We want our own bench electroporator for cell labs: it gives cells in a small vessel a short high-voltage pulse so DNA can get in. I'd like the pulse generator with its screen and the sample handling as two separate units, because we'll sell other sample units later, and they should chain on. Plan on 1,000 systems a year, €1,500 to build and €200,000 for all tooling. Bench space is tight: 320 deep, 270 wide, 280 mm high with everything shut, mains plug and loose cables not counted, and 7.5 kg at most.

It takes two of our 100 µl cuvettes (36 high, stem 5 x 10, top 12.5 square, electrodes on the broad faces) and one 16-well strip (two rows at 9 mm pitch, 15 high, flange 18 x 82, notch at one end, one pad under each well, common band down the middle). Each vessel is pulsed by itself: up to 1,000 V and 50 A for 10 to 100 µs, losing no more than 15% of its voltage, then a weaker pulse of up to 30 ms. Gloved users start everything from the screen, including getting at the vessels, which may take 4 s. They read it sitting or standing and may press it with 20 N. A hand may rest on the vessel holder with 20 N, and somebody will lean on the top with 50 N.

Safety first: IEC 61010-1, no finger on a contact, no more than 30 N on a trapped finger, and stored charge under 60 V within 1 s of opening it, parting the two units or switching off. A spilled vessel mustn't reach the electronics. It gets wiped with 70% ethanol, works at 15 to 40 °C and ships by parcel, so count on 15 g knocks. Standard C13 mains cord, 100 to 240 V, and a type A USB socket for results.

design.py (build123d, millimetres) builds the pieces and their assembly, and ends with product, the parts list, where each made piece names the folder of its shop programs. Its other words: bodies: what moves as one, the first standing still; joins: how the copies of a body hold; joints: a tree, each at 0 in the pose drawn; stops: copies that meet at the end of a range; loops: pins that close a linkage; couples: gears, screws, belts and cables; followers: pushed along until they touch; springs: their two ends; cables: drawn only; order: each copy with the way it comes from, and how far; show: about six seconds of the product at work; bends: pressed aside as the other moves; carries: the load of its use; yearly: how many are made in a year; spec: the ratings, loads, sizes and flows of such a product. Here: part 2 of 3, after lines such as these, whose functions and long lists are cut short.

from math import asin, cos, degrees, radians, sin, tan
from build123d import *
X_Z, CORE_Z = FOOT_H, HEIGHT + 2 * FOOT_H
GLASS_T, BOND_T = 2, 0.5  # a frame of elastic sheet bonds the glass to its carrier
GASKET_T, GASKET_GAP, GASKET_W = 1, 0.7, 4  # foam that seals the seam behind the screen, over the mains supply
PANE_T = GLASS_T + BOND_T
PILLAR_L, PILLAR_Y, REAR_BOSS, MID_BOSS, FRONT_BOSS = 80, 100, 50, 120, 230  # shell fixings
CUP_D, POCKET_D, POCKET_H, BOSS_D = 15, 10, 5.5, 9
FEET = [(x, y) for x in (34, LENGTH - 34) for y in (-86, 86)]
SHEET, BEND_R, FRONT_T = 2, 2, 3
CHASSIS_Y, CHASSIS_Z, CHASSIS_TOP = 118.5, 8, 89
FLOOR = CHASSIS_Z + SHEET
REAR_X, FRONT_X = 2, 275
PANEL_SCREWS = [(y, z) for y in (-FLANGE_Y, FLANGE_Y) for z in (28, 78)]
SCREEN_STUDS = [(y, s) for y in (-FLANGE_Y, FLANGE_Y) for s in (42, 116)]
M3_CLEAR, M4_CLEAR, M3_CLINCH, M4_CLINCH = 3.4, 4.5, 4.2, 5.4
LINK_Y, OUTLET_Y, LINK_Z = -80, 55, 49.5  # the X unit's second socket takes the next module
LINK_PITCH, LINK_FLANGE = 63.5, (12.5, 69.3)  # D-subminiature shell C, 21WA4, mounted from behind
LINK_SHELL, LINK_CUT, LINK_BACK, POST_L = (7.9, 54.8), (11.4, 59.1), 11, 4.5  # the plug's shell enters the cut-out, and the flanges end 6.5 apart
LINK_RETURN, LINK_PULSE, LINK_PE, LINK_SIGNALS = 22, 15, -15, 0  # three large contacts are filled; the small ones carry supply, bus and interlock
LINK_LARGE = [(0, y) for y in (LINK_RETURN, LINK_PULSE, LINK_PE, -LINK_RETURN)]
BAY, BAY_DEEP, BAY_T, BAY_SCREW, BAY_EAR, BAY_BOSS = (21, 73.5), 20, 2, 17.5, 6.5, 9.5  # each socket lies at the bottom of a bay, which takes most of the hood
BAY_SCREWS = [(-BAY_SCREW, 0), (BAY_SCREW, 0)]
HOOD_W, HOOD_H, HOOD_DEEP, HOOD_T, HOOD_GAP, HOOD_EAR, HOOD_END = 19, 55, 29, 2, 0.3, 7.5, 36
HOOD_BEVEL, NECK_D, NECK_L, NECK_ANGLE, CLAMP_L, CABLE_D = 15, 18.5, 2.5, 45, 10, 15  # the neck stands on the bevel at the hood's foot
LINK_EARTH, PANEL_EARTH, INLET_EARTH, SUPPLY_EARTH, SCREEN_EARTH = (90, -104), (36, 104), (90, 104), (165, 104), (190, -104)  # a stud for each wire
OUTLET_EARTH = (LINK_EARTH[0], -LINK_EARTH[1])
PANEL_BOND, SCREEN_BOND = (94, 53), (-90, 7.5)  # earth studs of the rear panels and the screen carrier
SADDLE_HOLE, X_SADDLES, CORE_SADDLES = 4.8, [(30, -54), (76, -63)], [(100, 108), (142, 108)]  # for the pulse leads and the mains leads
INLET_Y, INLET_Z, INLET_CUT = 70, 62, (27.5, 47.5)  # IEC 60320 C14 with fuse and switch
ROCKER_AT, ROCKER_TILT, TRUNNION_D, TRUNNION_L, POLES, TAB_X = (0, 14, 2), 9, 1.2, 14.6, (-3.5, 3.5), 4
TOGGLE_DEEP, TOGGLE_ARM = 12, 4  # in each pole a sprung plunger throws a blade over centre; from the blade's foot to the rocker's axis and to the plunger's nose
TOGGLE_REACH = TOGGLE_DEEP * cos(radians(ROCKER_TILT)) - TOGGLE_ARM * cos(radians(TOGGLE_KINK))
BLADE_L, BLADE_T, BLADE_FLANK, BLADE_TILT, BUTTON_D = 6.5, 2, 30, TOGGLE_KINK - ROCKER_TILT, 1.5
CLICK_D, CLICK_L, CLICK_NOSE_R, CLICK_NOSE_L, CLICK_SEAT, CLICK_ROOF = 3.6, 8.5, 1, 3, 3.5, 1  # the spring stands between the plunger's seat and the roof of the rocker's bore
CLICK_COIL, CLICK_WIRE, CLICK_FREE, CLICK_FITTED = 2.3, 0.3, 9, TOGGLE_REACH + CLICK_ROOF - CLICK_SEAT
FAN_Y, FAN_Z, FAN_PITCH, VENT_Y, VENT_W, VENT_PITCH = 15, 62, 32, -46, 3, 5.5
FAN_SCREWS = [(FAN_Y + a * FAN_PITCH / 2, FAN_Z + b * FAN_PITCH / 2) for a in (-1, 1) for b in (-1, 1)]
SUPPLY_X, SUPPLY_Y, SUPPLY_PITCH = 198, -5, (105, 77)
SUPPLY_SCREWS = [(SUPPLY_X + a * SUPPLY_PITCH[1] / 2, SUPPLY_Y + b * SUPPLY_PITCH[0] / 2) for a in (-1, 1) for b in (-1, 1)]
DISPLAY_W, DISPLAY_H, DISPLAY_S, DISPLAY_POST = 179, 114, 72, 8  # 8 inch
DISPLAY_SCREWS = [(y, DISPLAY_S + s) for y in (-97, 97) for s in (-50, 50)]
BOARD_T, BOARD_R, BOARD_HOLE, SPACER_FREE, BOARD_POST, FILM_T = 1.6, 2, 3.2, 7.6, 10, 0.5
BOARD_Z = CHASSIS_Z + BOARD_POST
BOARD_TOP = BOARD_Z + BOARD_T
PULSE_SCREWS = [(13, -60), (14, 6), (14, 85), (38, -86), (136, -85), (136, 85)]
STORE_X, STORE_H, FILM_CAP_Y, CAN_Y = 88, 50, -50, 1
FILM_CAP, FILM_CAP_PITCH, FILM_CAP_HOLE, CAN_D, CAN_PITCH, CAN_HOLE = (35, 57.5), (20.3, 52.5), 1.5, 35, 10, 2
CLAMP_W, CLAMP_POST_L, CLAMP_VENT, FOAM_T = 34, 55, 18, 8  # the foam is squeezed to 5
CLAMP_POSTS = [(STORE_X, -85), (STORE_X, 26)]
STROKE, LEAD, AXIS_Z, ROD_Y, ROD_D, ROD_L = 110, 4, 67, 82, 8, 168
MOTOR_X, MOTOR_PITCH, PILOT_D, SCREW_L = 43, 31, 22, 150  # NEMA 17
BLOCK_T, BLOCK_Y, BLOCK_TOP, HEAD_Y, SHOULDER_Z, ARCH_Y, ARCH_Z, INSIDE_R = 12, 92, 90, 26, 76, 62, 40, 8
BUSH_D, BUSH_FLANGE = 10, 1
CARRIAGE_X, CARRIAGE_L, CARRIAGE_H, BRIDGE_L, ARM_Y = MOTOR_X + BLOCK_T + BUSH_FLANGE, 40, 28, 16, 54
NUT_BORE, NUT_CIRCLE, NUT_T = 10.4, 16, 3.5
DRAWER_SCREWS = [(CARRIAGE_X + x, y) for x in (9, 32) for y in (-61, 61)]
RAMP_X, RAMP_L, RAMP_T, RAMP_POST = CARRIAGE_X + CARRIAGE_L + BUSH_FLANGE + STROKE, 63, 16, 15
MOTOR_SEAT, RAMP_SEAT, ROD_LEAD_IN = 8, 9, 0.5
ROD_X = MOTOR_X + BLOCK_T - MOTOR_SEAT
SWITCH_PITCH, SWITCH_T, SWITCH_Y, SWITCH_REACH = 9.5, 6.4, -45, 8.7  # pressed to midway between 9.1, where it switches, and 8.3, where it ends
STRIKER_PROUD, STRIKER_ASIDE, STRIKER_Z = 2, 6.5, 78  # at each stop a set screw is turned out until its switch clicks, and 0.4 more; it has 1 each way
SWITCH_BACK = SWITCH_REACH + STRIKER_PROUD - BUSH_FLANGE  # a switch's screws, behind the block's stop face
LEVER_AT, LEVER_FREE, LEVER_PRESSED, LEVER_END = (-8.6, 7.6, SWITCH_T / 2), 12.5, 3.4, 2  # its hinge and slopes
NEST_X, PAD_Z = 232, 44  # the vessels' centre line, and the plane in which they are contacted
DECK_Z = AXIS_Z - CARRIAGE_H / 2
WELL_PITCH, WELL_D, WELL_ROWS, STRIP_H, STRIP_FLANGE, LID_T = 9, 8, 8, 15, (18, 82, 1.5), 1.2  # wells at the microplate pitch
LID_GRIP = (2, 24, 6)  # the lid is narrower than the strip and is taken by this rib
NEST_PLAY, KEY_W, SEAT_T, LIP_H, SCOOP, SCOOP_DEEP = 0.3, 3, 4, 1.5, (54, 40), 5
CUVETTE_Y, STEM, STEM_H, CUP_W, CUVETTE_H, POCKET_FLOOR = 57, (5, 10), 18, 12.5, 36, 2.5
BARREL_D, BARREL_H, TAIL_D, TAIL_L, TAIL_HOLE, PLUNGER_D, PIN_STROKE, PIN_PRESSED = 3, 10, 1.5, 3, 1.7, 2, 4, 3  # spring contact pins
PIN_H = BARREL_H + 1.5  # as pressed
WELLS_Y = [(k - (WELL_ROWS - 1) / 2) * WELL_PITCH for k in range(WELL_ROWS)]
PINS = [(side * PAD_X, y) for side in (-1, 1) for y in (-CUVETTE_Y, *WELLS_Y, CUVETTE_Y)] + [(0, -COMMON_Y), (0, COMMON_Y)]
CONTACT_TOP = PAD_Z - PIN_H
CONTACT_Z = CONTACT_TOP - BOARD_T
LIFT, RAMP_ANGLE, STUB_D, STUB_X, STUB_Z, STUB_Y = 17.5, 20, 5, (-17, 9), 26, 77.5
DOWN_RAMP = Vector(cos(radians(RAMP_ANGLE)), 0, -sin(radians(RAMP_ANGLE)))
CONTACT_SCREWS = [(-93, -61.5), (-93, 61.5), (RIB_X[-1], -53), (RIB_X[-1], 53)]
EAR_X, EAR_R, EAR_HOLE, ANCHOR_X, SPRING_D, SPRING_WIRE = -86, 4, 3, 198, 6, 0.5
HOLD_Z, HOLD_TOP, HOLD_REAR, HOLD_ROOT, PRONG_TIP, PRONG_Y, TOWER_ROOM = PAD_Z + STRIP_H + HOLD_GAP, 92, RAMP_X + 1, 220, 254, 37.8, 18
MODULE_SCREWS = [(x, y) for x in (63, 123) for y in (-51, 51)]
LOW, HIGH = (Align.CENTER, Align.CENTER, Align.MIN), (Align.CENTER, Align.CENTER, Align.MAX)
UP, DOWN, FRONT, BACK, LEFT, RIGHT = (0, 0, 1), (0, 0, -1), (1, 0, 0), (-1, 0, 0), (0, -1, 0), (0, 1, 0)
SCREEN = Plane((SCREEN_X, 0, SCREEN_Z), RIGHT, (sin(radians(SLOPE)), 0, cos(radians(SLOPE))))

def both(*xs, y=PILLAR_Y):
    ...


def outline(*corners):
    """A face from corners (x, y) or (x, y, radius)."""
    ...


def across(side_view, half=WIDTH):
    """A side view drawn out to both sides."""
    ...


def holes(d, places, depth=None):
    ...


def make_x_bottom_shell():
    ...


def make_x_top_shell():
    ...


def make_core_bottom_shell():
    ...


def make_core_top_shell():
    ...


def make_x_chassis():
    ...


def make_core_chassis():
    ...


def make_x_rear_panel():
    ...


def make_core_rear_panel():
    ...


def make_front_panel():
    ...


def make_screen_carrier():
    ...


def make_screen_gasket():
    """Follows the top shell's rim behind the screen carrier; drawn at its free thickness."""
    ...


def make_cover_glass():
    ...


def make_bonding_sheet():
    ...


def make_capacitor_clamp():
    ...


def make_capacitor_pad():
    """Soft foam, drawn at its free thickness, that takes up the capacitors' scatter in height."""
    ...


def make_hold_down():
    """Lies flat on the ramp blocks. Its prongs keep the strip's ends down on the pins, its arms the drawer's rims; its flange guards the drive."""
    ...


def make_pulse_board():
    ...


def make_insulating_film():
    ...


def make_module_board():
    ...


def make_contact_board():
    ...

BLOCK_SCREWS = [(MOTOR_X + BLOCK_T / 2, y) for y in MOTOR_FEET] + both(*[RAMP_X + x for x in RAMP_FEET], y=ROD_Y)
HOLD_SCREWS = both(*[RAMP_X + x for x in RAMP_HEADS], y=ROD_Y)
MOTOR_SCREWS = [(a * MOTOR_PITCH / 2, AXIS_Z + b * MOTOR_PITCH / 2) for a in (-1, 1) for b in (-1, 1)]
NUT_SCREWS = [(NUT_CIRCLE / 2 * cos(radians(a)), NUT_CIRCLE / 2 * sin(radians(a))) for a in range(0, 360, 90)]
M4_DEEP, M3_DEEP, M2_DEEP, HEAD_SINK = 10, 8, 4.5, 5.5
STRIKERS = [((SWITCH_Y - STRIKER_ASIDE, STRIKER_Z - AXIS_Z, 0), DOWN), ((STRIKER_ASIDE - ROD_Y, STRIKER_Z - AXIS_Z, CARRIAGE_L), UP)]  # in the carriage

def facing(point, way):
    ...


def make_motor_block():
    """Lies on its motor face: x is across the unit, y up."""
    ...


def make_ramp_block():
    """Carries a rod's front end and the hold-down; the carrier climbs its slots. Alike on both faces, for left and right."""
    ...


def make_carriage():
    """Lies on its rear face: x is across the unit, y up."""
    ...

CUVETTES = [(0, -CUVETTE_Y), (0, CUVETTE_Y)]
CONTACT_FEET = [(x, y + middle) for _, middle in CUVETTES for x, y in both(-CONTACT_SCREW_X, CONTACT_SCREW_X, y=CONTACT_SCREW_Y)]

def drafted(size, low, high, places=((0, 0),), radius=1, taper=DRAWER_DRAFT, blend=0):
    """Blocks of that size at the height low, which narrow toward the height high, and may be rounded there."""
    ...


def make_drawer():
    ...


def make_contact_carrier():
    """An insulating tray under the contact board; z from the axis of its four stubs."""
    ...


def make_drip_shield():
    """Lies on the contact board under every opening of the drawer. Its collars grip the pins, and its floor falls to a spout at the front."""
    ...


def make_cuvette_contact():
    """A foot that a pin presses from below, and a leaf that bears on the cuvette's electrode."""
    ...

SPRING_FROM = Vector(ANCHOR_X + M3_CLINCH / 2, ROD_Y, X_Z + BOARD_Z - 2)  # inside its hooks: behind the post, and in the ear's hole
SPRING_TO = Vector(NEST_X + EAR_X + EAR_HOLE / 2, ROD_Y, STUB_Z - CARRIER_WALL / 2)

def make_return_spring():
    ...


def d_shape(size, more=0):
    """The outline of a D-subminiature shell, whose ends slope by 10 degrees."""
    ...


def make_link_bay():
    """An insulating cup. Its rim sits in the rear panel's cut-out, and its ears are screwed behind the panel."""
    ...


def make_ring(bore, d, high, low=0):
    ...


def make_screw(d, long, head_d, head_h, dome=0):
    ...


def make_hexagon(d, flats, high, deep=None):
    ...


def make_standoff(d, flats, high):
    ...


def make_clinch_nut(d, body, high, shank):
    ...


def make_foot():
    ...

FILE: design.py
def make_bush():
    with BuildPart() as bush:
        add([make_ring(ROD_D + 0.05, 15, BUSH_FLANGE), make_ring(ROD_D + 0.05, BUSH_D, 0, BUSH_FLANGE - 10)])
    return bush.part


def make_rod():
    with BuildPart() as rod:
        Cylinder(ROD_D / 2, ROD_L, align=LOW)
        chamfer(rod.edges().filter_by(GeomType.CIRCLE), 2 * ROD_LEAD_IN)
    return rod.part


def make_pin_barrel():
    """Its shoulder stands square on the board at z = 0."""
    with BuildPart() as barrel:
        add([make_ring(0, BARREL_D, BARREL_H), make_ring(0, TAIL_D, 0, -TAIL_L)])
        holes(PLUNGER_D + 0.05, [(0, 0, BARREL_H)], BARREL_H - 1)
    return barrel.part


def make_saddle():
    with BuildPart() as saddle:
        with BuildSketch(Plane.YZ), Locations((0, 8)):
            RectangleRounded(12, 16, 2)
            RectangleRounded(9, 13, 1, mode=Mode.SUBTRACT)
        extrude(amount=2.5, both=True)
        Cylinder(SADDLE_HOLE / 2 - 0.1, SHEET + 0.2, align=HIGH)
        with Locations((0, 0, -SHEET - 0.2)):  # a split barb
            Cone(1.8, SADDLE_HOLE / 2 + 0.4, 2.2, align=HIGH)
        Box(6, 1.6, 5, align=HIGH, mode=Mode.SUBTRACT)
    return saddle.part


def make_motor():
    with BuildPart() as motor:
        Box(42.3, 42.3, 34, align=HIGH)
        chamfer(motor.edges().filter_by(Axis.Z), 4.5)
        Cylinder(PILOT_D / 2, 2, align=LOW)
        holes(8.2, [(0, 0, 2)], 9)
        holes(3, [(y, z - AXIS_Z) for y, z in MOTOR_SCREWS], 4.5)
        with Locations((0, -21, -28.5)):
            Box(16, 12, 5, mode=Mode.SUBTRACT)  # socket for the leads
    return motor.part


def make_lead_nut():
    """Its flange seats on z = 0."""
    with BuildPart() as nut:
        add([make_ring(8.1, 22, NUT_T), make_ring(8.1, 10.2, 5, -10)])
        holes(3.5, NUT_SCREWS)
    return nut.part


def make_switch():
    """The lever lies at +y."""
    with BuildPart() as case:
        with Locations((0, 2.2)):
            Box(19.8, 10.2, SWITCH_T, align=LOW)
        with Locations(*[(x, -6.1, SWITCH_T / 2) for x in (-8, 0.8, 8)]):
            Box(0.5, 6.4, 3.2)
        holes(2.35, [(-SWITCH_PITCH / 2, 0), (SWITCH_PITCH / 2, 0)])
        with Locations(LEVER_AT):
            Cylinder(0.65, 3.8, mode=Mode.SUBTRACT)
    return case.part


def make_lever():
    with BuildPart() as lever:
        Cylinder(0.6, 3.6)
        Box(16, 0.3, 3.6, align=(Align.MIN, Align.CENTER, Align.CENTER))
    return lever.part


CRADLES = [Pos(ROCKER_AT) * Pos(0, y, -TOGGLE_DEEP) for y in POLES]  # the blades stand in these; the tabs at +x feed them, and those at -x carry the fixed contacts


def make_inlet():
    pins = [(-7, -15.5), (7, -15.5), (0, -11.5)]
    with BuildPart() as inlet:
        with BuildSketch():
            RectangleRounded(31, 51.5, 2)
        extrude(amount=3)
        with BuildSketch():
            RectangleRounded(INLET_CUT[0] - 0.4, INLET_CUT[1] - 0.4, 2.3)
        extrude(amount=-24)
        with BuildSketch(Plane.XY.offset(3)):
            Polygon((-12.3, -21.8), (12.3, -21.8), (12.3, -10.2), (7.3, -5.2), (-7.3, -5.2), (-12.3, -10.2), align=None)
        extrude(amount=-16.5, mode=Mode.SUBTRACT)
        for (x, y), long in zip(pins, (12.5, 12.5, 15.5)):  # the earth pin makes first
            with Locations((x, y, -14)):
                Box(2, 4, long, align=LOW)
        with Locations(*[(x, y, -24) for x, y in pins + [(x, ROCKER_AT[1] + y) for x in (-TAB_X, TAB_X) for y in POLES]]):
            Box(0.8, 4.8, 8, align=HIGH)  # tabs
        with Locations(ROCKER_AT):
            Box(14, 13, 16, mode=Mode.SUBTRACT)  # the rocker's well
            Box(19.2, 13, 8.6, mode=Mode.SUBTRACT)  # its ledges take the finger's push once the blades have landed
            Cylinder(TRUNNION_D / 2 + 0.05, TRUNNION_L + 0.4, rotation=(90, 0, 0), mode=Mode.SUBTRACT)
        add([cradle * across(outline((0, 0), (6.8, 4), (-6.8, 4)), BLADE_T / 2 + 0.1) for cradle in CRADLES], mode=Mode.SUBTRACT)
        for side in (-1, 1):  # a blade lands on its fixed contact at -x, and on a dead stop at +x
            with Locations(*[cradle * Rot(Y=side * (BLADE_FLANK + BLADE_TILT)) * facing((0, 0, BLADE_L - BUTTON_D / 2), (side, 0, 0)) for cradle in CRADLES]):
                Cylinder(BUTTON_D / 2, 2, align=LOW)
        for side in (-1, 1):  # snaps behind the panel
            add(across(outline((side * 13.25, -SHEET - 0.1), (side * 14.75, -SHEET - 0.1), (side * 13.25, -SHEET - 7)), 4))
        with BuildSketch(Plane.XY.offset(3)):  # fuse drawer
            Rectangle(24, 8)
            Rectangle(23, 7, mode=Mode.SUBTRACT)
        extrude(amount=-1.5, mode=Mode.SUBTRACT)
    return inlet.part


def make_rocker():
    with BuildPart() as rocker:
        add(across(outline((-8.8, 3.2), (-8.2, -3), (8.2, -3), (8.8, 3.2), (0, 1.8)), 6.3))
        Cylinder(TRUNNION_D / 2, TRUNNION_L, rotation=(90, 0, 0))
        with Locations(*[(0, y, CLICK_ROOF) for y in POLES]):  # guides for the plungers
            Cylinder(CLICK_D / 2 + 0.8, 6, align=HIGH)
            Cylinder(CLICK_D / 2 + 0.05, 6, align=HIGH, mode=Mode.SUBTRACT)
    return rocker.part


def make_rocker_plunger():
    """Its origin is the centre of its round nose."""
    with BuildPart() as plunger:
        with BuildSketch(Plane.XZ):
            Circle(CLICK_NOSE_R)
            add(outline((0, 0), (1.4, CLICK_NOSE_L), (-1.4, CLICK_NOSE_L)))
        extrude(amount=BLADE_T / 2, both=True)
        add(make_ring(0, CLICK_D, CLICK_L, CLICK_NOSE_L))
        holes(CLICK_COIL + 0.25, [(0, 0, CLICK_L)], CLICK_L - CLICK_SEAT)
    return plunger.part


def make_contact_blade():
    """Rocks on its foot. Its round seat is slid onto the plunger's nose from the side."""
    wide, high = BLADE_L * sin(radians(BLADE_FLANK)), BLADE_L * cos(radians(BLADE_FLANK))
    with BuildPart() as blade:
        with BuildSketch(Plane.XZ):
            add(outline((0, 0), (wide, high), (wide - 0.7, high), (0, TOGGLE_ARM), (0.7 - wide, high), (-wide, high)))
            with Locations((0, TOGGLE_ARM)):
                Circle(CLICK_NOSE_R + 0.02, mode=Mode.SUBTRACT)
        extrude(amount=BLADE_T / 2, both=True)
    return blade.part


TERMINALS = [(56, 9.5 * k - 40.75) for k in range(7)]  # live, neutral, earth, two minus, two plus


def make_supply():
    with BuildPart() as supply:
        Box(129, 97, 4, align=LOW)
        with Locations((-8.5, 0)):
            Box(112, 97, 30, align=LOW)
            with Locations((0, 0, 30)), GridLocations(10, 10, 10, 8):
                Hole(2.5, 1)
        with Locations((55, TERMINALS[3][1])):
            Box(15, 68, 17, align=LOW)
            with GridLocations(0, 9.5, 1, 8):
                Box(15, 1.5, 25, align=LOW)
        with Locations(*TERMINALS):
            Cylinder(3.3, 19.5, align=LOW)
        with GridLocations(*SUPPLY_PITCH, 2, 2):
            Cylinder(1.5, 3, align=LOW, mode=Mode.SUBTRACT)
    return supply.part


def make_fan():
    with BuildPart() as frame:
        with BuildSketch():
            RectangleRounded(40, 40, 3.4)
            Circle(18.7, mode=Mode.SUBTRACT)
            with GridLocations(FAN_PITCH, FAN_PITCH, 2, 2):
                Circle(1.75, mode=Mode.SUBTRACT)
        extrude(amount=10)
        Cylinder(10.5, 2, align=LOW)
        with PolarLocations(14.5, 3, -90):
            Box(10, 3.8, 2, align=LOW)
    return frame.part


def make_fan_rotor():
    with BuildPart() as rotor:
        add(make_ring(0, 21, 9.5, 2.4))
        with PolarLocations(13.9, 7), Locations(Location((0, 0, 6), (38, 0, 0))):
            Box(8, 9, 0.8)
    return rotor.part


def make_display():
    """Its face lies on z = 0, clear of the glass. Its touch foil is rolled onto the glass"""
    with BuildPart() as display:
        Box(DISPLAY_W, DISPLAY_H, DISPLAY_POST, align=HIGH)
        with Locations((0, 0, -DISPLAY_POST)):
            Box(202, DISPLAY_H, BOARD_T, align=HIGH)
            Box(110, 60, 6, align=HIGH)  # its controller
        holes(BOARD_HOLE, [(y, s - DISPLAY_S) for y, s in DISPLAY_SCREWS])
    return display.part


def make_film_capacitor():
    with BuildPart() as capacitor:
        Box(*FILM_CAP, STORE_H, align=LOW)
        fillet(capacitor.edges().filter_by(Axis.Z), 2)
        with GridLocations(*FILM_CAP_PITCH, 2, 2):
            Cylinder(0.6, 4, align=HIGH)
    return capacitor.part


def make_can_capacitor():
    with BuildPart() as capacitor:
        Cylinder(CAN_D / 2, STORE_H, align=LOW)
        fillet(capacitor.edges().filter_by(GeomType.CIRCLE), 1.5)
        with GridLocations(0, CAN_PITCH, 1, 2):
            Cylinder(0.6, 4, align=HIGH)
    return capacitor.part


def make_ring_terminal():
    with BuildPart() as terminal:
        add(make_ring(4.3, 8, 0.75))
        with Locations((5.5, 0)):
            Box(5, 2.8, 0.75, align=LOW)
        with Locations(facing((7, 0, 1.65), FRONT)):
            Cylinder(2.15, 10, align=LOW)
    return terminal.part


def make_link_socket():
    with BuildPart() as socket:
        with BuildSketch(Plane.XY.offset(-BAY_T)):
            RectangleRounded(*LINK_FLANGE, 1)
        extrude(amount=-4)
        with BuildSketch(Plane.XY.offset(4)):
            add(d_shape(LINK_SHELL))
        extrude(amount=-4 - LINK_BACK)
        holes(3, both(0, y=LINK_PITCH / 2))
        holes(3.6, [(*p, 4) for p in LINK_LARGE], 7)
        holes(1.1, [(x, 2.77 * (k - (count - 1) / 2), 4) for x, count in ((-1.42, 9), (1.42, 8)) for k in range(count)], 5)
    return socket.part


def plug_front():
    """A plug's shell and flange, with an ear for each jackscrew."""
    with BuildPart() as front:
        with BuildSketch(Plane.XY.offset(HOOD_GAP)):
            RectangleRounded(HOOD_W, 2 * HOOD_END, 3)
        extrude(amount=HOOD_EAR - HOOD_GAP)
        with BuildSketch(Plane.XY.offset(HOOD_GAP)):
            add(d_shape(LINK_SHELL, 0.65))
        extrude(amount=POST_L - 5.9 - HOOD_GAP)
        with BuildSketch():
            add(d_shape(LINK_SHELL, 0.2))
            with GridLocations(0, LINK_PITCH, 1, 2):
                Circle(3.2)
        extrude(amount=POST_L, both=True, mode=Mode.SUBTRACT)
        holes(BOARD_HOLE, both(0, y=LINK_PITCH / 2))
    return front.part


def hood_side(inset, low):
    """The side view of a hood; inset by its wall, of the room inside."""
    top, back, bevel = HOOD_H / 2 - inset, HOOD_DEEP - inset, HOOD_BEVEL - inset / 2
    return outline((-top, low), (top, low), (top, back, 1), (bevel - top, back), (-top, back - bevel))


NECK = Pos(0, (HOOD_BEVEL - HOOD_H) / 2, HOOD_DEEP - HOOD_BEVEL / 2) * Rot(X=NECK_ANGLE)  # z runs out along the cable


def make_link_plug():
    """A hood of two halves. The cable enters by the slanting neck, in which it is clamped, and its wires fan out to the contacts."""
    with BuildPart() as plug:
        with BuildSketch(Plane.YZ):
            add(hood_side(0, HOOD_EAR))
        extrude(amount=HOOD_W / 2, both=True)
        chamfer(plug.edges().filter_by(Plane.YZ).filter_by(lambda edge: edge.center().Z > HOOD_EAR + 1), 0.8)
        add(plug_front())
        with BuildSketch(Plane.YZ):
            add(hood_side(HOOD_T, HOOD_EAR))
        extrude(amount=HOOD_W / 2 - HOOD_T, both=True, mode=Mode.SUBTRACT)
        with Locations(NECK * Pos(0, 0, NECK_L)):
            Cylinder(NECK_D / 2, CLAMP_L, align=HIGH)
            CounterSinkHole(CABLE_D / 2 + 0.1, CABLE_D / 2 + 0.6, CLAMP_L + 1, 90)
        with Locations(*[(0, y, HOOD_EAR) for y in (LINK_RETURN, LINK_PULSE, LINK_PE)]):  # crimp barrels
            Cylinder(2.4, 4, align=LOW)
        with BuildSketch(Plane.YZ):  # the seam between the halves
            add(hood_side(-1, HOOD_EAR))
            add(hood_side(0.4, HOOD_EAR), mode=Mode.SUBTRACT)
            with Locations((-HOOD_H / 2, 0)):
                Rectangle(2 * HOOD_BEVEL + 6, 3 * HOOD_DEEP, mode=Mode.SUBTRACT)
        extrude(amount=0.15, both=True, mode=Mode.SUBTRACT)
    return plug.part


def make_terminator():
    """Covers the last socket of the chain, and closes the interlock loop there."""
    with BuildPart() as plug:
        add(plug_front())
        add(drafted((HOOD_W - 2 * HOOD_T, HOOD_H), HOOD_EAR, HOOD_DEEP, radius=3, taper=5, blend=1.5))
    return plug.part


def make_strip():
    """Sixteen wells with a 1.5 mm slit between their electrodes; the common band runs along the middle of its underside."""
    wells = [(side * WELL_PITCH / 2, y) for side in (-1, 1) for y in WELLS_Y]
    with BuildPart() as strip:
        with Locations(*wells):
            Cylinder(WELL_D / 2, STRIP_H, align=LOW)
        Box(6, 2 * WELLS_Y[-1] + 4, 1, align=LOW)
        with Locations((0, 0, STRIP_H)):
            Box(*STRIP_FLANGE, align=HIGH)
            with Locations((0, STRIP_FLANGE[1] / 2)):
                Box(KEY_W + 1, 4.6, STRIP_FLANGE[2], align=HIGH, mode=Mode.SUBTRACT)
            with Locations(*wells):
                Hole(3.3, 7)
                Box(1.5, 5, STRIP_H - 2, align=HIGH, mode=Mode.SUBTRACT)
    return strip.part


def make_strip_lid():
    with BuildPart() as lid:
        Box(WELL_PITCH + WELL_D, WELL_ROWS * WELL_PITCH + 1, LID_T, align=LOW)
        Box(*LID_GRIP, align=LOW)
        with GridLocations(WELL_PITCH, WELL_PITCH, 2, WELL_ROWS):
            Cylinder(3.1, 1.5, align=HIGH)
    return lid.part


def make_cuvette():
    with BuildPart() as cuvette:
        Box(*STEM, STEM_H, align=LOW)
        chamfer(cuvette.edges().group_by(Axis.Z)[0], 0.6)
        for size, z in ((STEM, STEM_H), ((CUP_W, CUP_W), STEM_H + 4), ((CUP_W, CUP_W), CUVETTE_H)):
            with BuildSketch(Plane.XY.offset(z)):
                Rectangle(*size)
        loft(ruled=True)
        with Locations((0, 0, CUVETTE_H)):
            Box(CUP_W - 2, CUP_W - 2, 13, align=HIGH, mode=Mode.SUBTRACT)
            Box(1.5, 7, CUVETTE_H - 3, align=HIGH, mode=Mode.SUBTRACT)  # the gap between the electrodes
    return cuvette.part


def make_cuvette_cap():
    with BuildPart() as cap:
        Box(CUP_W + 1.5, CUP_W + 1.5, 3, align=LOW)
        Box(CUP_W - 2.3, CUP_W - 2.3, 4, align=HIGH)
        with PolarLocations(CUP_W / 2 - 1.42, 4):  # ribs that grip in the cuvette's mouth
            Cylinder(0.5, 3, align=HIGH)
        Box(CUP_W - 3.9, CUP_W - 3.9, 4, align=HIGH, mode=Mode.SUBTRACT)
    return cap.part


# ---- Places

X_UNIT, CORE = Pos(0, 0, X_Z), Pos(0, 0, CORE_Z)
UNITS = (X_UNIT, CORE)
GLASS = CORE * SCREEN.location * Pos(0, 0, -PANE_T)  # the face that the glass is bonded to
REAR = Plane.YZ.offset(REAR_X).location
NEST_AT, DRIVE = Pos(NEST_X, 0, PAD_Z), Plane.YZ.location
LINKS = [unit * Plane((REAR_X + BAY_DEEP, y, LINK_Z), LEFT, BACK).location for unit, y in ((X_UNIT, LINK_Y), (X_UNIT, OUTLET_Y), (CORE, LINK_Y))]
X_IN, X_OUT, CORE_OUT = LINKS
INLET = CORE * Plane((REAR_X, INLET_Y, INLET_Z), LEFT, BACK).location
ROCKER = INLET * Pos(ROCKER_AT) * Rot(Y=-ROCKER_TILT)
CLICKS, BLADES = [ROCKER * Pos(0, y, -TOGGLE_REACH) for y in POLES], [INLET * cradle * Rot(Y=BLADE_TILT) for cradle in CRADLES]
FAN = CORE * REAR * Pos(FAN_Y, FAN_Z, SHEET)
SUPPLY = CORE * Pos(SUPPLY_X, SUPPLY_Y, FLOOR) * Rot(Z=90)
EARTHS = [unit * Pos(*p, FLOOR) * Rot(Z=180) for unit in UNITS for p in (LINK_EARTH, PANEL_EARTH)]
EARTHS += [CORE * Pos(*p, FLOOR) * Rot(Z=turn) for p, turn in ((INLET_EARTH, 180), (SUPPLY_EARTH, 0), (SCREEN_EARTH, 0))]
EARTHS += [unit * REAR * Pos(*PANEL_BOND, SHEET) * Rot(Z=-90) for unit in UNITS] + [GLASS * Pos(*SCREEN_BOND, -SHEET) * Rot(X=180)]
EARTHS += [X_UNIT * Pos(*OUTLET_EARTH, FLOOR) * Rot(Z=180)]
CARRIAGE_AT, CONTACTS_AT = DRIVE * Pos(0, AXIS_Z, CARRIAGE_X), Pos(NEST_X, 0, CONTACT_TOP)
SWITCHES = [Pos(MOTOR_X + BLOCK_T - SWITCH_BACK, SWITCH_Y, SHOULDER_Z) * Rot(Z=-90), Pos(RAMP_X + SWITCH_BACK, -ROD_Y, SHOULDER_Z) * Rot(Z=90)]
LEVERS = (LEVER_PRESSED, LEVER_FREE)
PILLARS = [X_UNIT * Pos(p) for p in both(REAR_BOSS, FRONT_BOSS)] + [CORE * Pos(p) for p in both(REAR_BOSS, MID_BOSS)]
NUT_AT = DRIVE * Pos(0, AXIS_Z, CARRIAGE_X + BRIDGE_L)
FLIP, MIRROR = Rot(X=180), lambda v: Vector(v.X, -v.Y, v.Z)

if __name__ == "__main__":
    button_m3, pan_m3, button_m4 = make_screw(3, 6, 5.7, 1.65, 1.4), make_screw(3, 6, 5.6, 2.4, 1.2), make_screw(4, 10, 7.6, 2.2, 1.8)
    cap_m3, nut_m3, stud_m3, standoff = make_screw(3, 10, 5.5, 3), make_hexagon(3, 5.5, 4), make_ring(0, 3, 10), make_ring(3, M3_CLINCH, BOARD_POST)
    insert, contact, bush, foot = make_ring(4, 5, 0, -6), make_cuvette_contact(), make_bush(), make_foot()
    barrel, plunger = make_pin_barrel(), make_ring(0, PLUNGER_D, PIN_H, PIN_H - 8)
    bay, tapping_screw = make_link_bay(), make_screw(2.9, 9.5, 5.5, 2.4, 1.1)
    assembly = Compound(children=[
        X_UNIT * make_x_bottom_shell(),  # X bottom shell-1
        X_UNIT * make_x_top_shell(),  # X top shell-1
        X_UNIT * make_x_chassis(),  # X chassis-1
        X_UNIT * REAR * make_x_rear_panel(),  # X rear panel-1
        X_UNIT * Plane.YZ.offset(FRONT_X).location * make_front_panel(),  # Front panel-1
        CORE * make_core_bottom_shell(),  # Core bottom shell-1
        CORE * make_core_top_shell(),  # Core top shell-1
        CORE * make_core_chassis(),  # Core chassis-1
        CORE * REAR * make_core_rear_panel(),  # Core rear panel-1
        *[unit * Pos(p) * foot for unit in UNITS for p in FEET],  # Foot
        *[p * Pos(0, 0, FLOOR + PILLAR_L) * FLIP * make_standoff(4, 7, PILLAR_L) for p in PILLARS],  # Pillar
        *[p * Pos(0, 0, FLOOR + PILLAR_L) * FLIP * insert for p in PILLARS],  # Shell insert
        *[p * Pos(0, 0, POCKET_H) * FLIP * button_m4 for p in PILLARS + [CORE * Pos(p) for p in both(FRONT_BOSS)]],  # Shell screw
        *[CORE * Pos(*p, FLOOR) * make_clinch_nut(4, 7.9, 2, M4_CLINCH) for p in both(FRONT_BOSS)],  # Floor nut
        *[unit * REAR * Pos(*p, 2 * SHEET) * make_clinch_nut(3, 6.3, 1.5, M3_CLINCH) for unit in UNITS for p in PANEL_SCREWS],  # Panel nut
        *[unit * REAR * Pos(p) * FLIP * button_m3 for unit in UNITS for p in PANEL_SCREWS],  # Panel screw
        *[X_UNIT * facing((FRONT_X + FRONT_T, *p), BACK) * stud_m3 for p in PANEL_SCREWS],  # Front stud
        *[X_UNIT * facing((FRONT_X - SHEET, *p), BACK) * nut_m3 for p in PANEL_SCREWS],  # Front nut
        *[p * bay for p in LINKS],  # Link bay
        *[p * Pos(*q, BAY_DEEP) * tapping_screw for p in LINKS for q in BAY_SCREWS],  # Bay screw
        *[p * make_link_socket() for p in LINKS],  # Link socket
        *[p * Pos(q) * make_standoff(3, 5, POST_L) for p in LINKS for q in both(0, y=LINK_PITCH / 2)],  # Jack post
        *[p * make_link_plug() for p in (X_IN, CORE_OUT)],  # Link plug
        X_OUT * make_terminator(),  # Terminator plug-1
        *[p * Pos(*q, HOOD_EAR) * button_m3 for p in LINKS for q in both(0, y=LINK_PITCH / 2)],  # Jackscrew
        *[p * Pos(0, 0, -SHEET) * make_ring(0, 4, 12) for p in EARTHS],  # Earth stud
        *[p * make_ring(4.3, 8, 0.8) for p in EARTHS],  # Earth washer
        *[p * Pos(0, 0, 0.8) * make_ring_terminal() for p in EARTHS],  # Earth terminal
        *[p * Pos(0, 0, 1.55) * make_hexagon(4, 7, 3.2) for p in EARTHS],  # Earth nut
        *[unit * Pos(*p, FLOOR) * make_saddle() for unit, places in zip(UNITS, (X_SADDLES, CORE_SADDLES)) for p in places],  # Wire saddle
        GLASS * Pos(0, 0, BOND_T) * make_cover_glass(),  # Cover glass-1
        GLASS * make_bonding_sheet(),  # Bonding sheet-1
        GLASS * Pos(0, 0, -SHEET) * make_screen_carrier(),  # Screen carrier-1
        GLASS * Pos(0, 0, -SHEET - GASKET_T) * make_screen_gasket(),  # Screen gasket-1
        GLASS * Pos(0, DISPLAY_S) * make_display(),  # Display-1
        *[GLASS * Pos(p) * FLIP * make_ring(3, M3_CLINCH, DISPLAY_POST) for p in DISPLAY_SCREWS],  # Display standoff
        *[GLASS * Pos(*p, -DISPLAY_POST - BOARD_T) * FLIP * pan_m3 for p in DISPLAY_SCREWS],  # Display screw
        *[GLASS * Pos(p) * FLIP * stud_m3 for p in SCREEN_STUDS],  # Screen stud
        *[GLASS * Pos(*p, -2 * SHEET) * FLIP * nut_m3 for p in SCREEN_STUDS],  # Screen nut
        INLET * make_inlet(),  # Mains inlet-1
        ROCKER * make_rocker(),  # Mains rocker-1
        *[p * make_rocker_plunger() for p in CLICKS],  # Rocker plunger
        *[p * Pos(0, 0, CLICK_SEAT) * make_ring(CLICK_COIL - 2 * CLICK_WIRE, CLICK_COIL, CLICK_FITTED) for p in CLICKS],  # Rocker spring
        *[p * make_contact_blade() for p in BLADES],  # Contact blade
        FAN * make_fan(),  # Fan-1
        FAN * make_fan_rotor(),  # Fan rotor-1
        *[CORE * REAR * Pos(p) * FLIP * make_screw(3, 18, 5.7, 1.65, 1.4) for p in FAN_SCREWS],  # Fan screw
        *[CORE * REAR * Pos(*p, SHEET + 10) * nut_m3 for p in FAN_SCREWS],  # Fan nut
        SUPPLY * make_supply(),  # Power supply-1
        *[CORE * Pos(*p, CHASSIS_Z) * FLIP * make_screw(3, 4, 5.6, 2.4, 1.2) for p in SUPPLY_SCREWS],  # Supply screw
        CORE * Pos(0, 0, FLOOR) * make_insulating_film(),  # Insulating film-1
        CORE * Pos(0, 0, BOARD_Z) * make_pulse_board(),  # Pulse board-1
        *[CORE * Pos(*p, CHASSIS_Z) * standoff for p in PULSE_SCREWS + CLAMP_POSTS],  # Pulse standoff
        *[CORE * Pos(*p, BOARD_TOP) * pan_m3 for p in PULSE_SCREWS],  # Pulse board screw
        CORE * Pos(STORE_X, FILM_CAP_Y, BOARD_TOP) * make_film_capacitor(),  # Film capacitor-1
        CORE * Pos(STORE_X, CAN_Y, BOARD_TOP) * make_can_capacitor(),  # Electrolytic capacitor-1
        *[CORE * Pos(*p, BOARD_TOP) * make_standoff(3, 5.5, CLAMP_POST_L) for p in CLAMP_POSTS],  # Clamp post
        CORE * Pos(STORE_X, 0, BOARD_TOP + CLAMP_POST_L - FOAM_T) * make_capacitor_pad(),  # Capacitor pad-1
        CORE * Pos(STORE_X, 0, BOARD_TOP + CLAMP_POST_L) * make_capacitor_clamp(),  # Capacitor clamp-1
        *[CORE * Pos(*p, BOARD_TOP + CLAMP_POST_L + SHEET) * pan_m3 for p in CLAMP_POSTS],  # Clamp screw

        X_UNIT * Pos(0, 0, BOARD_Z) * make_module_board(),  # Module board-1
        *[X_UNIT * Pos(*p, CHASSIS_Z) * standoff for p in MODULE_SCREWS + both(ANCHOR_X, y=ROD_Y)],  # Module standoff
        *[X_UNIT * Pos(*p, BOARD_TOP) * pan_m3 for p in MODULE_SCREWS],  # Module board screw
        *[X_UNIT * Pos(*p, BOARD_Z) * pan_m3 for p in both(ANCHOR_X, y=ROD_Y)],  # Spring anchor screw
        DRIVE * Pos(0, 0, MOTOR_X) * make_motor_block(),  # Motor block-1
        *[Pos(p) * Rot(X=90) * make_ramp_block() for p in both(RAMP_X, y=ROD_Y)],  # Ramp block
        *[X_UNIT * Pos(*p, CHASSIS_Z) * FLIP * button_m4 for p in BLOCK_SCREWS],  # Block screw
        *[facing((*p, AXIS_Z), FRONT) * make_rod() for p in both(ROD_X, y=ROD_Y)],  # Guide rod
        DRIVE * Pos(0, AXIS_Z, MOTOR_X) * make_motor(),  # Stepper motor-1
        DRIVE * Pos(0, AXIS_Z, MOTOR_X) * make_ring(0, 8, SCREW_L, -6.8),  # Lead screw-1
        *[DRIVE * Pos(*p, MOTOR_X + BLOCK_T - HEAD_SINK) * cap_m3 for p in MOTOR_SCREWS],  # Motor screw
        NUT_AT * make_lead_nut(),  # Lead nut-1
        *[NUT_AT * Pos(*p, NUT_T) * cap_m3 for p in NUT_SCREWS],  # Flange screw
        CARRIAGE_AT * make_carriage(),  # Carriage-1
        *[CARRIAGE_AT * facing(*place) * Pos(0, 0, STRIKER_PROUD) * make_ring(0, 3, 0, -8) for place in STRIKERS],  # Striker
        *[facing((x, y, AXIS_Z), way) * bush for x, way in ((CARRIAGE_X, BACK), (CARRIAGE_X + CARRIAGE_L, FRONT)) for y in (-ROD_Y, ROD_Y)],  # Bush
        NEST_AT * make_drawer(),  # Drawer-1
        *[Pos(*p, DECK_Z) * insert for p in DRAWER_SCREWS],  # Drawer insert
        *[Pos(*p, DECK_Z + CARRIAGE_H) * make_screw(4, 35, 7, 4) for p in DRAWER_SCREWS],  # Drawer screw
        *[NEST_AT * Pos(p) * Rot(Z=turn) * contact for turn in (180, 0) for p in CUVETTES],  # Cuvette contact
        *[NEST_AT * Pos(p) * FLIP * make_screw(2.2, 6.5, 4.2, 1.8, 0.8) for p in CONTACT_FEET],  # Contact screw
        Pos(NEST_X, 0, STUB_Z) * make_contact_carrier(),  # Contact carrier-1
        Pos(NEST_X, 0, CONTACT_Z) * make_contact_board(),  # Contact board-1
        *[CONTACTS_AT * Pos(p) * tapping_screw for p in CONTACT_SCREWS],  # Carrier screw
        *[CONTACTS_AT * Pos(p) * barrel for p in PINS],  # Contact pin
        *[CONTACTS_AT * Pos(p) * plunger for p in PINS],  # Pin plunger
        CONTACTS_AT * make_drip_shield(),  # Drip shield-1
        *[facing(a, b - a) * make_return_spring() for a, b in ((MIRROR(SPRING_FROM), MIRROR(SPRING_TO)), (SPRING_FROM, SPRING_TO))],  # Return spring
        make_hold_down(),  # Hold-down-1
        *[Pos(*p, HOLD_Z + SHEET) * make_screw(3, 8, 5.7, 1.65, 1.4) for p in HOLD_SCREWS],  # Hold-down screw
        *[p * make_switch() for p in SWITCHES],  # End switch
        *[p * Pos(LEVER_AT) * Rot(Z=slope) * make_lever() for p, slope in zip(SWITCHES, LEVERS)],  # Switch lever
        *[p * Pos(side * SWITCH_PITCH / 2, 0, SWITCH_T) * make_screw(2, 10, 3.8, 2) for p in SWITCHES for side in (-1, 1)],  # Switch screw
        NEST_AT * make_strip(),  # Strip-1
        NEST_AT * Pos(0, 0, STRIP_H) * make_strip_lid(),  # Strip lid-1
        *[NEST_AT * Pos(*p, POCKET_FLOOR) * make_cuvette() for p in CUVETTES],  # Cuvette
        *[NEST_AT * Pos(*p, POCKET_FLOOR + CUVETTE_H) * make_cuvette_cap() for p in CUVETTES],  # Cuvette cap
    ])


def copies(name, last, first=1):
    return [f"{name}-{k}" for k in range(first, last + 1)]


def made(folder, material, finish, **more):
    return {"folder": folder, "material": material, "finish": finish, **more}


def unit(name, material, finish, grams, **more):
    return {"bought": name, "material": material, "finish": finish, "grams": grams, **more}


def thread(d, pitch, start, end, male=False):
    return {"male": male, "d": d, "pitch": pitch, "from": list(start), "to": list(end)}


def standoff_unit(d, pitch, long, grams):
    threads = [thread(d, pitch, (0, 0, 0), (0, 0, -2 * d), True), thread(d, pitch, (0, 0, long), (0, 0, long - min(2 * d, long - 1)))]
    return unit(f"male-female hexagon standoff M{d} x {long} + {2 * d}, brass", "brass", "brass", grams, threads=threads)


def joined(names, to, how):
    return [[name, to, how] for name in names]


def put(names, way=UP, travel=20, **more):
    return {"put": [names] if isinstance(names, str) else names, "from": list(way), "travel": travel, **more}


def group(name, *steps):
    return {"group": name, "steps": list(steps)}


def at(place, *point):
    return list((place * Pos(*point)).position)


def cable(d, colour, *points, ends=("frame", "frame")):
    """A cable through the points; the last two move with the body at its far end."""
    points = [Vector(*p) for p in points]
    ways = [(points[min(k + 1, len(points) - 1)] - points[max(k - 1, 0)]).normalized() for k in range(len(points))]
    return {"d": d, "finish": colour, "through": [[ends[k >= len(points) - 2], list(p), list(way)] for k, (p, way) in enumerate(zip(points, ways))]}


def into(place, plug, high=7, aside=0):
    """The last points of a cable that comes down into a board's upright plug."""
    return [at(place, plug[0], plug[1] + aside, BOARD_TOP + z) for z in (high + 7, high)]


def tab(x, y):
    """The first points of a wire on a tab of the inlet."""
    return [at(INLET, x, y, -31), at(INLET, x, y, -38)]


def pole(x, k):
    """The first points of a wire on a tab of the mains switch's pole k."""
    return tab(x, ROCKER_AT[1] + POLES[k])


def terminal(k):
    """The last points of a wire under a screw of the supply."""
    return [at(SUPPLY, TERMINALS[k][0] + out, TERMINALS[k][1], 19) for out in (14, 3)]


def socket(link, y, side=0):
    """The first points of a wire behind a link socket; it may turn toward -y (-1) or +y (1) at once."""
    return [at(link, 0, y, 0.5 - LINK_BACK), at(link, -3 * side, y, -5 - LINK_BACK)]


def neck(link):
    """The first points of the cable in a hood."""
    return [at(link * NECK, 0, 0, NECK_L - deep) for deep in (CLAMP_L, CLAMP_L / 2, 0)]


def saddled(unit, places, aside, high):
    """The points of a wire in a unit's saddles."""
    return [at(unit, x, y + aside, FLOOR + high) for x, y in places]


def earthing(first, last, way=UP, travel=20):
    return [put(copies(f"Earth {name}", last, first), way, travel) for name in ("washer", "terminal", "nut")]


def sockets(first, last):
    return [put(copies("Link bay", last, first), FRONT), put(copies("Bay screw", 2 * last, 2 * first - 1), BACK),
            put(copies("Link socket", last, first), FRONT), put(copies("Jack post", 2 * last, 2 * first - 1), BACK, 30)]


def act(name, joint, start, end, grip, place, by, *curve, hold="X bottom shell-1"):
    return {"act": name, "joint": joint, "from": start, "to": end, "grip": grip, "at": place, "hold": hold, "by": by, "curve": curve, "source": "worked"}


def lifted(name, on, body, travel, **more):
    return {"name": name, "type": "slide", "on": on, "moves": body, "at": [NEST_X, 0, PAD_Z], "axis": UP, "range": [0, travel], "comes_out": True, "after": {"drive": TURNS}, **more}


TURNS = STROKE / LEAD * 360
NORMAL = tuple(SCREEN.z_dir)
INWARD = tuple(-SCREEN.z_dir)
WHITE, BLUE, BLACK = "#f1f0ee plastic", "#111a38 paint", "black paint"
ALUMINIUM, BAR, BRONZE, STAINLESS = "aluminium 5052-H32", "aluminium 6061-T6", "phosphor bronze", "stainless steel 316"
MOTOR = "NEMA 17 stepper motor 1.3 A with 150 mm Tr8 lead screw of 4 mm lead and flange nut"
PIN = "spring contact pin with serrated head, gold on nickel, 10 A steady, 4 mm stroke, 0.8 to 1.6 N"
SWITCH = "microswitch with plain lever and solder tags, 5 A 250 V"
MAINS = f"fused IEC C14 inlet with two-pole rocker switch, 3.5 N, 10 A 250 V, snap-in for 2 mm sheet, with compression springs {CLICK_WIRE} x {CLICK_COIL}, free length {CLICK_FREE}, 0.9 N/mm"
TOGGLES = [[f"{name}-{k}" for name in ("Rocker spring", "Rocker plunger", "Contact blade")] for k in (1, 2)]
BLOWER = "axial fan 40 x 40 x 10, 24 V 1.2 W, 11 m3/h"
BROWN, NEUTRAL, EARTH, RED, DARK, GREY = (f"{colour} plastic" for colour in ("brown", "blue", "green", "red", "black", "grey"))
PAIR = ((-1, LINK_PULSE, RED), (1, LINK_RETURN, DARK))
LUGS = [[at(place, x, 0, 2.5) for x in (24, 16)] for place in EARTHS]
CUVETTE_TOP, LEAVES = POCKET_FLOOR + CUVETTE_H, [[f"Cuvette contact-{k}", "Cuvette-1"] for k in (1, 3)]
PADS = ["Strip-1" if abs(y) < CUVETTE_Y else f"Cuvette contact-{1 + 2 * (x > 0) + (y > 0)}" for x, y in PINS]  # what each pin meets
STANDARD = {
    "FOOT 20x3": ["Foot"], "INSERT M4x6": ["Shell insert", "Drawer insert"], "CLINCH M4": ["Floor nut"], "CLINCH M3": ["Panel nut"],
    "STUD M3x10": ["Front stud", "Screen stud"], "STUD M4x12": ["Earth stud"], "STANDOFF M3x8": ["Display standoff"],
    "STANDOFF M3x10": ["Pulse standoff", "Module standoff"], "ISO4032 M4": ["Earth nut"],
    "ISO10511 M3": ["Front nut", "Screen nut", "Fan nut"], "ISO7380 M4x10": ["Shell screw", "Block screw"], "ISO7380 M3x6": ["Panel screw", "Jackscrew"],
    "ISO4026 M3x8": ["Striker"], "ISO7380 M3x8": ["Hold-down screw"], "ISO7380 M3x18": ["Fan screw"], "ISO7045 M3x4": ["Supply screw"],
    "ISO7045 M3x6": ["Display screw", "Pulse board screw", "Clamp screw", "Module board screw", "Spring anchor screw"],
    "ISO4762 M3x10": ["Motor screw", "Flange screw"], "ISO4762 M4x35": ["Drawer screw"], "ISO4762 M2x10": ["Switch screw"],
    "TAPPING 2.2x6.5": ["Contact screw"], "TAPPING 2.9x9.5": ["Carrier screw", "Bay screw"]}

product = {
    "name": "Modular electroporator, core unit with X unit",
    "yearly": 1000,
    "pieces": {
        "X bottom shell": made("x_bottom_shell", "ABS V0", WHITE),
        "X top shell": made("x_top_shell", "ABS V0", WHITE),
        "Core bottom shell": made("core_bottom_shell", "ABS V0", WHITE),
        "Core top shell": made("core_top_shell", "ABS V0", WHITE),
        "X chassis": made("x_chassis", ALUMINIUM, BLUE),
        "Core chassis": made("core_chassis", ALUMINIUM, BLUE),
        "X rear panel": made("x_rear_panel", ALUMINIUM, BLUE),
        "Core rear panel": made("core_rear_panel", ALUMINIUM, BLUE),
        "Front panel": made("front_panel", ALUMINIUM, BLUE),
        "Link bay": made("link_bay", "PC-ABS V0", "#111a38 plastic"),
        "Screen carrier": made("screen_carrier", ALUMINIUM, BLACK),
        "Cover glass": made("cover_glass", "soda-lime glass", "#0c4a3a glass"),
        "Bonding sheet": made("bonding_sheet", "rubber PU", "clear"),
        "Screen gasket": made("screen_gasket", "foam", "black foam"),
        "Capacitor pad": made("capacitor_pad", "foam", "dark grey foam"),
        "Capacitor clamp": made("capacitor_clamp", ALUMINIUM, "aluminium"),
        "Hold-down": made("hold_down", STAINLESS, "stainless steel"),
        "Insulating film": made("insulating_film", "PC V0", "black plastic"),
        "Pulse board": made("pulse_board", "FR4", "green"),
        "Module board": made("module_board", "FR4", "green"),
        "Contact board": made("contact_board", "FR4", "green"),
        "Motor block": made("motor_block", BAR, "aluminium"),
        "Ramp block": made("ramp_block", BAR, "dark grey anodised aluminium"),
        "Carriage": made("carriage", BAR, "aluminium"),
        "Drawer": made("drawer", "PC-ABS V0", "#222c4e plastic"),
        "Contact carrier": made("contact_carrier", "PA6-GF30 V0", "light grey plastic"),
        "Drip shield": made("drip_shield", "silicone", "light grey rubber"),
        "Cuvette contact": made("cuvette_contact", BRONZE, "gold", flexible=True),
        "Return spring": made("return_spring", "stainless steel 304", "stainless steel"),
        **{name: {"bought": size} for size, names in STANDARD.items() for name in names},
        "Pillar": standoff_unit(4, 0.7, PILLAR_L, 28),
        "Clamp post": standoff_unit(3, 0.5, CLAMP_POST_L, 12),
        "Jack post": standoff_unit(3, 0.5, POST_L, 1),
        "Guide rod": unit("hardened and ground shaft 8 h6 x 168, ends chamfered", "stainless steel 420", "steel", 66),
        "Bush": unit("flanged plain bush 8 x 10 x 10, flange 15, plastic", "filled pa6 with solid lubricant", "dark grey plastic", 0.55),
        "Stepper motor": unit(MOTOR, "steel", BLACK, 214, threads=[thread(3, 0.5, (y, z - AXIS_Z, 0), (y, z - AXIS_Z, -4.5)) for y, z in MOTOR_SCREWS]),
        "Lead screw": unit(MOTOR, "stainless steel 304", "rolled steel", 51, threads=[thread(8, 2, (0, 0, 3), (0, 0, SCREW_L), True)]),
        "Lead nut": unit(MOTOR, "brass", "brass", 14, threads=[thread(8, 2, (0, 0, -10), (0, 0, 5))]),
        "Contact pin": unit(PIN, "brass", "gold", 0.4),
        "Pin plunger": unit(PIN, "beryllium copper", "gold", 0.2),
        "Wire saddle": unit("snap-in wire saddle for a 4.8 hole in 2 mm sheet", "pa6", "white plastic", 0.5),
        "End switch": unit(SWITCH, "pbt", "black plastic", 1.6),
        "Switch lever": unit(SWITCH, "stainless steel 301", "stainless steel", 0.15),
        "Mains inlet": unit(MAINS, "pa6", "black plastic", 27),
        "Mains rocker": unit(MAINS, "pc", "black plastic", 1.5),
        "Rocker plunger": unit(MAINS, "pbt, glass-filled", "white plastic", 0.06),
        "Rocker spring": unit(MAINS, "stainless spring steel 301", "stainless steel", 0.04),
        "Contact blade": unit(MAINS, "brass, silver-plated", "silver", 0.2),
        "Fan": unit(BLOWER, "pbt, glass-filled", "black plastic", 10),
        "Fan rotor": unit(BLOWER, "pbt, glass-filled", "dark grey plastic", 7),
        "Power supply": unit("enclosed power supply 24 V 108 W, 4.5 A, 129 x 97 x 30", "aluminium", "aluminium", 340,
                             threads=[thread(3, 0.5, (*p, 0), (*p, 2)) for p in both(-SUPPLY_PITCH[0] / 2, SUPPLY_PITCH[0] / 2, y=SUPPLY_PITCH[1] / 2)]),
        "Display": unit("8 inch TFT display module with backlight, touch foil and serial controller, 5 V 3 W", "glass", "#101820 plastic", 290),
        "Film capacitor": unit("film capacitor 40 uF 1100 V, 57.5 x 35 x 50", "pp", "#3c64a8 plastic", 120),
        "Electrolytic capacitor": unit("electrolytic capacitor 680 uF 400 V, 35 x 50", "aluminium", "black plastic", 65),
        "Earth terminal": unit("insulated crimp ring terminal for an M4 stud", "copper, tinned", "tin", 0.6),
        "Earth washer": unit("toothed lock washer DIN 6798 A, M4", "steel", "zinc steel", 0.15),
        "Link socket": unit("D-sub 21WA4 panel socket with two high-voltage contacts and a leading 40 A earth contact", "steel", "zinc steel", 22,
                            threads=[thread(3, 0.5, (*p, -BAY_T), (*p, -BAY_T - 4)) for p in both(0, y=LINK_PITCH / 2)]),
        "Link plug": unit("D-sub 21WA4 cable plug in a hood with 45 degree outlet and clamp for a 15 mm cable", "pbt", "black plastic", 38),
        "Terminator plug": unit("D-sub 21WA4 plug in a closed hood, with one wire bridge", "pbt", "black plastic", 24),
        "Strip": unit("16-well electroporation strip, 20 ul, pitch 9", "pa6", "dark grey plastic", 9),
        "Strip lid": unit("lid for a 16-well strip", "ps", "clear", 2, prop=True),
        "Cuvette": unit("electroporation cuvette 100 ul, gap 1.5", "pa6", "light grey plastic", 2, prop=True),
        "Cuvette cap": unit("cap for an electroporation cuvette", "pp", "blue plastic", 0.6, prop=True)},
    "bodies": {
        "frame": ["X chassis-1"], "screw": ["Lead screw-1"], "rocker": ["Mains rocker-1", *copies("Rocker spring", 2)], "rotor": ["Fan rotor-1"],
        "drawer": ["Drawer-1", "Carriage-1", "Lead nut-1", *copies("Striker", 2), *copies("Contact screw", 8),
                   *[c for name in ("Bush", "Flange screw", "Drawer insert", "Drawer screw", "Cuvette contact") for c in copies(name, 4)]],
        "carrier": ["Contact carrier-1", "Contact board-1", "Drip shield-1", *copies("Carrier screw", 4), *copies("Contact pin", len(PINS))],
        **{f"plunger {k}": [name] for k, name in enumerate(copies("Pin plunger", len(PINS)), 1)},
        "strip": ["Strip-1"], "strip lid": ["Strip lid-1"],
        **{f"{name.lower()} {k}": [f"{name}-{k}"] for name in ("Switch lever", "Rocker plunger", "Contact blade", "Cuvette", "Cuvette cap") for k in (1, 2)}},
    "joins": [  # inserts are set hot; nuts, studs and standoffs are clinched before the sheet is coated. All stand here as pressed
        *joined(copies("Foot", 4), "X bottom shell-1", "glue"), *joined(copies("Foot", 8, 5), "Core bottom shell-1", "glue"),
        *joined(copies("Foot", 8, 5), "X top shell-1", "rests"),
        *joined(copies("Shell insert", 4), "X top shell-1", "press"), *joined(copies("Shell insert", 8, 5), "Core top shell-1", "press"),
        *joined([*copies("Panel nut", 4), *copies("Module standoff", 6), *copies("Earth stud", 2), "Earth stud-11"], "X chassis-1", "press"),
        *joined([*copies("Panel nut", 8, 5), *copies("Floor nut", 2), *copies("Pulse standoff", 8), *copies("Earth stud", 7, 3)], "Core chassis-1", "press"),
        ["Earth stud-8", "X rear panel-1", "press"], ["Earth stud-9", "Core rear panel-1", "press"], ["Earth stud-10", "Screen carrier-1", "press"],
        *joined(copies("Wire saddle", 2), "X chassis-1", "snap"), *joined(copies("Wire saddle", 4, 3), "Core chassis-1", "snap"),
        *joined(copies("Front stud", 4), "Front panel-1", "press"),
        *joined(copies("Screen stud", 4) + copies("Display standoff", 4), "Screen carrier-1", "press"),
        *joined(["Cover glass-1", "Screen carrier-1"], "Bonding sheet-1", "glue"), ["Screen gasket-1", "Screen carrier-1", "glue"], ["Capacitor pad-1", "Capacitor clamp-1", "glue"],
        ["Insulating film-1", "Core chassis-1", "glue"], ["Mains inlet-1", "Core rear panel-1", "snap"],
        *joined(["Film capacitor-1", "Electrolytic capacitor-1"], "Pulse board-1", "solder"),
        *joined(copies("Guide rod", 2), "Motor block-1", "press"), *joined(copies("Bush", 4), "Carriage-1", "press"),
        *joined(copies("Drawer insert", 4), "Drawer-1", "press"), *joined(copies("Contact pin", len(PINS)), "Contact board-1", "solder"),
        *joined(copies("Contact pin", len(PINS)), "Drip shield-1", "press")],
    "joints": [
        {"name": "drive", "type": "hinge", "on": "frame", "moves": "screw", "at": [MOTOR_X, 0, AXIS_Z], "axis": BACK, "range": [0, TURNS]},
        {"name": "drawer", "type": "slide", "on": "frame", "moves": "drawer", "at": [CARRIAGE_X, 0, AXIS_Z], "axis": FRONT, "range": [0, STROKE]},
        {"name": "contacts", "type": "slide", "on": "frame", "moves": "carrier", "at": [NEST_X, 0, STUB_Z], "axis": list(DOWN_RAMP), "range": [0, LIFT]},
        *[{"name": f"pin {k}", "type": "slide", "on": "carrier", "moves": f"plunger {k}", "at": at(NEST_AT, *p, 0), "axis": UP,
           "range": [PIN_PRESSED - PIN_STROKE, PIN_PRESSED]} for k, p in enumerate(PINS, 1)],
        *[{"name": name, "type": "hinge", "on": "frame", "moves": f"switch lever {k + 1}", "at": at(SWITCHES[k], *LEVER_AT), "axis": UP,
           "range": [LEVER_END - LEVERS[k], LEVER_FREE - LEVERS[k]]} for k, name in enumerate(("interlock", "open switch"))],
        {"name": "mains", "type": "hinge", "on": "frame", "moves": "rocker", "at": at(INLET, *ROCKER_AT), "axis": UP, "range": [0, 2 * ROCKER_TILT]},
        *[{"name": f"click {k}", "type": "slide", "on": "rocker", "moves": f"rocker plunger {k}", "at": list(p.position), "axis": list(Plane(p).z_dir),
           "range": [0, TOGGLE_REACH + TOGGLE_ARM - TOGGLE_DEEP]} for k, p in enumerate(CLICKS, 1)],
        *[{"name": f"pole {k}", "type": "hinge", "on": "frame", "moves": f"contact blade {k}", "at": list(p.position), "axis": DOWN, "range": [0, 2 * BLADE_TILT]} for k, p in enumerate(BLADES, 1)],
        {"name": "fan", "type": "hinge", "on": "frame", "moves": "rotor", "at": at(FAN, 0, 0, 0), "axis": FRONT},
        lifted("strip", "drawer", "strip", 30, holds_by="hand"),  # let go, it falls back into its nest
        lifted("strip lid", "strip", "strip lid", 15),
        *[lifted(f"cuvette {k}", "drawer", f"cuvette {k}", 30) for k in (1, 2)],
        *[lifted(f"cap {k}", f"cuvette {k}", f"cuvette cap {k}", 10, holds_by=[f"Cuvette cap-{k}", f"Cuvette-{k}"]) for k in (1, 2)]],
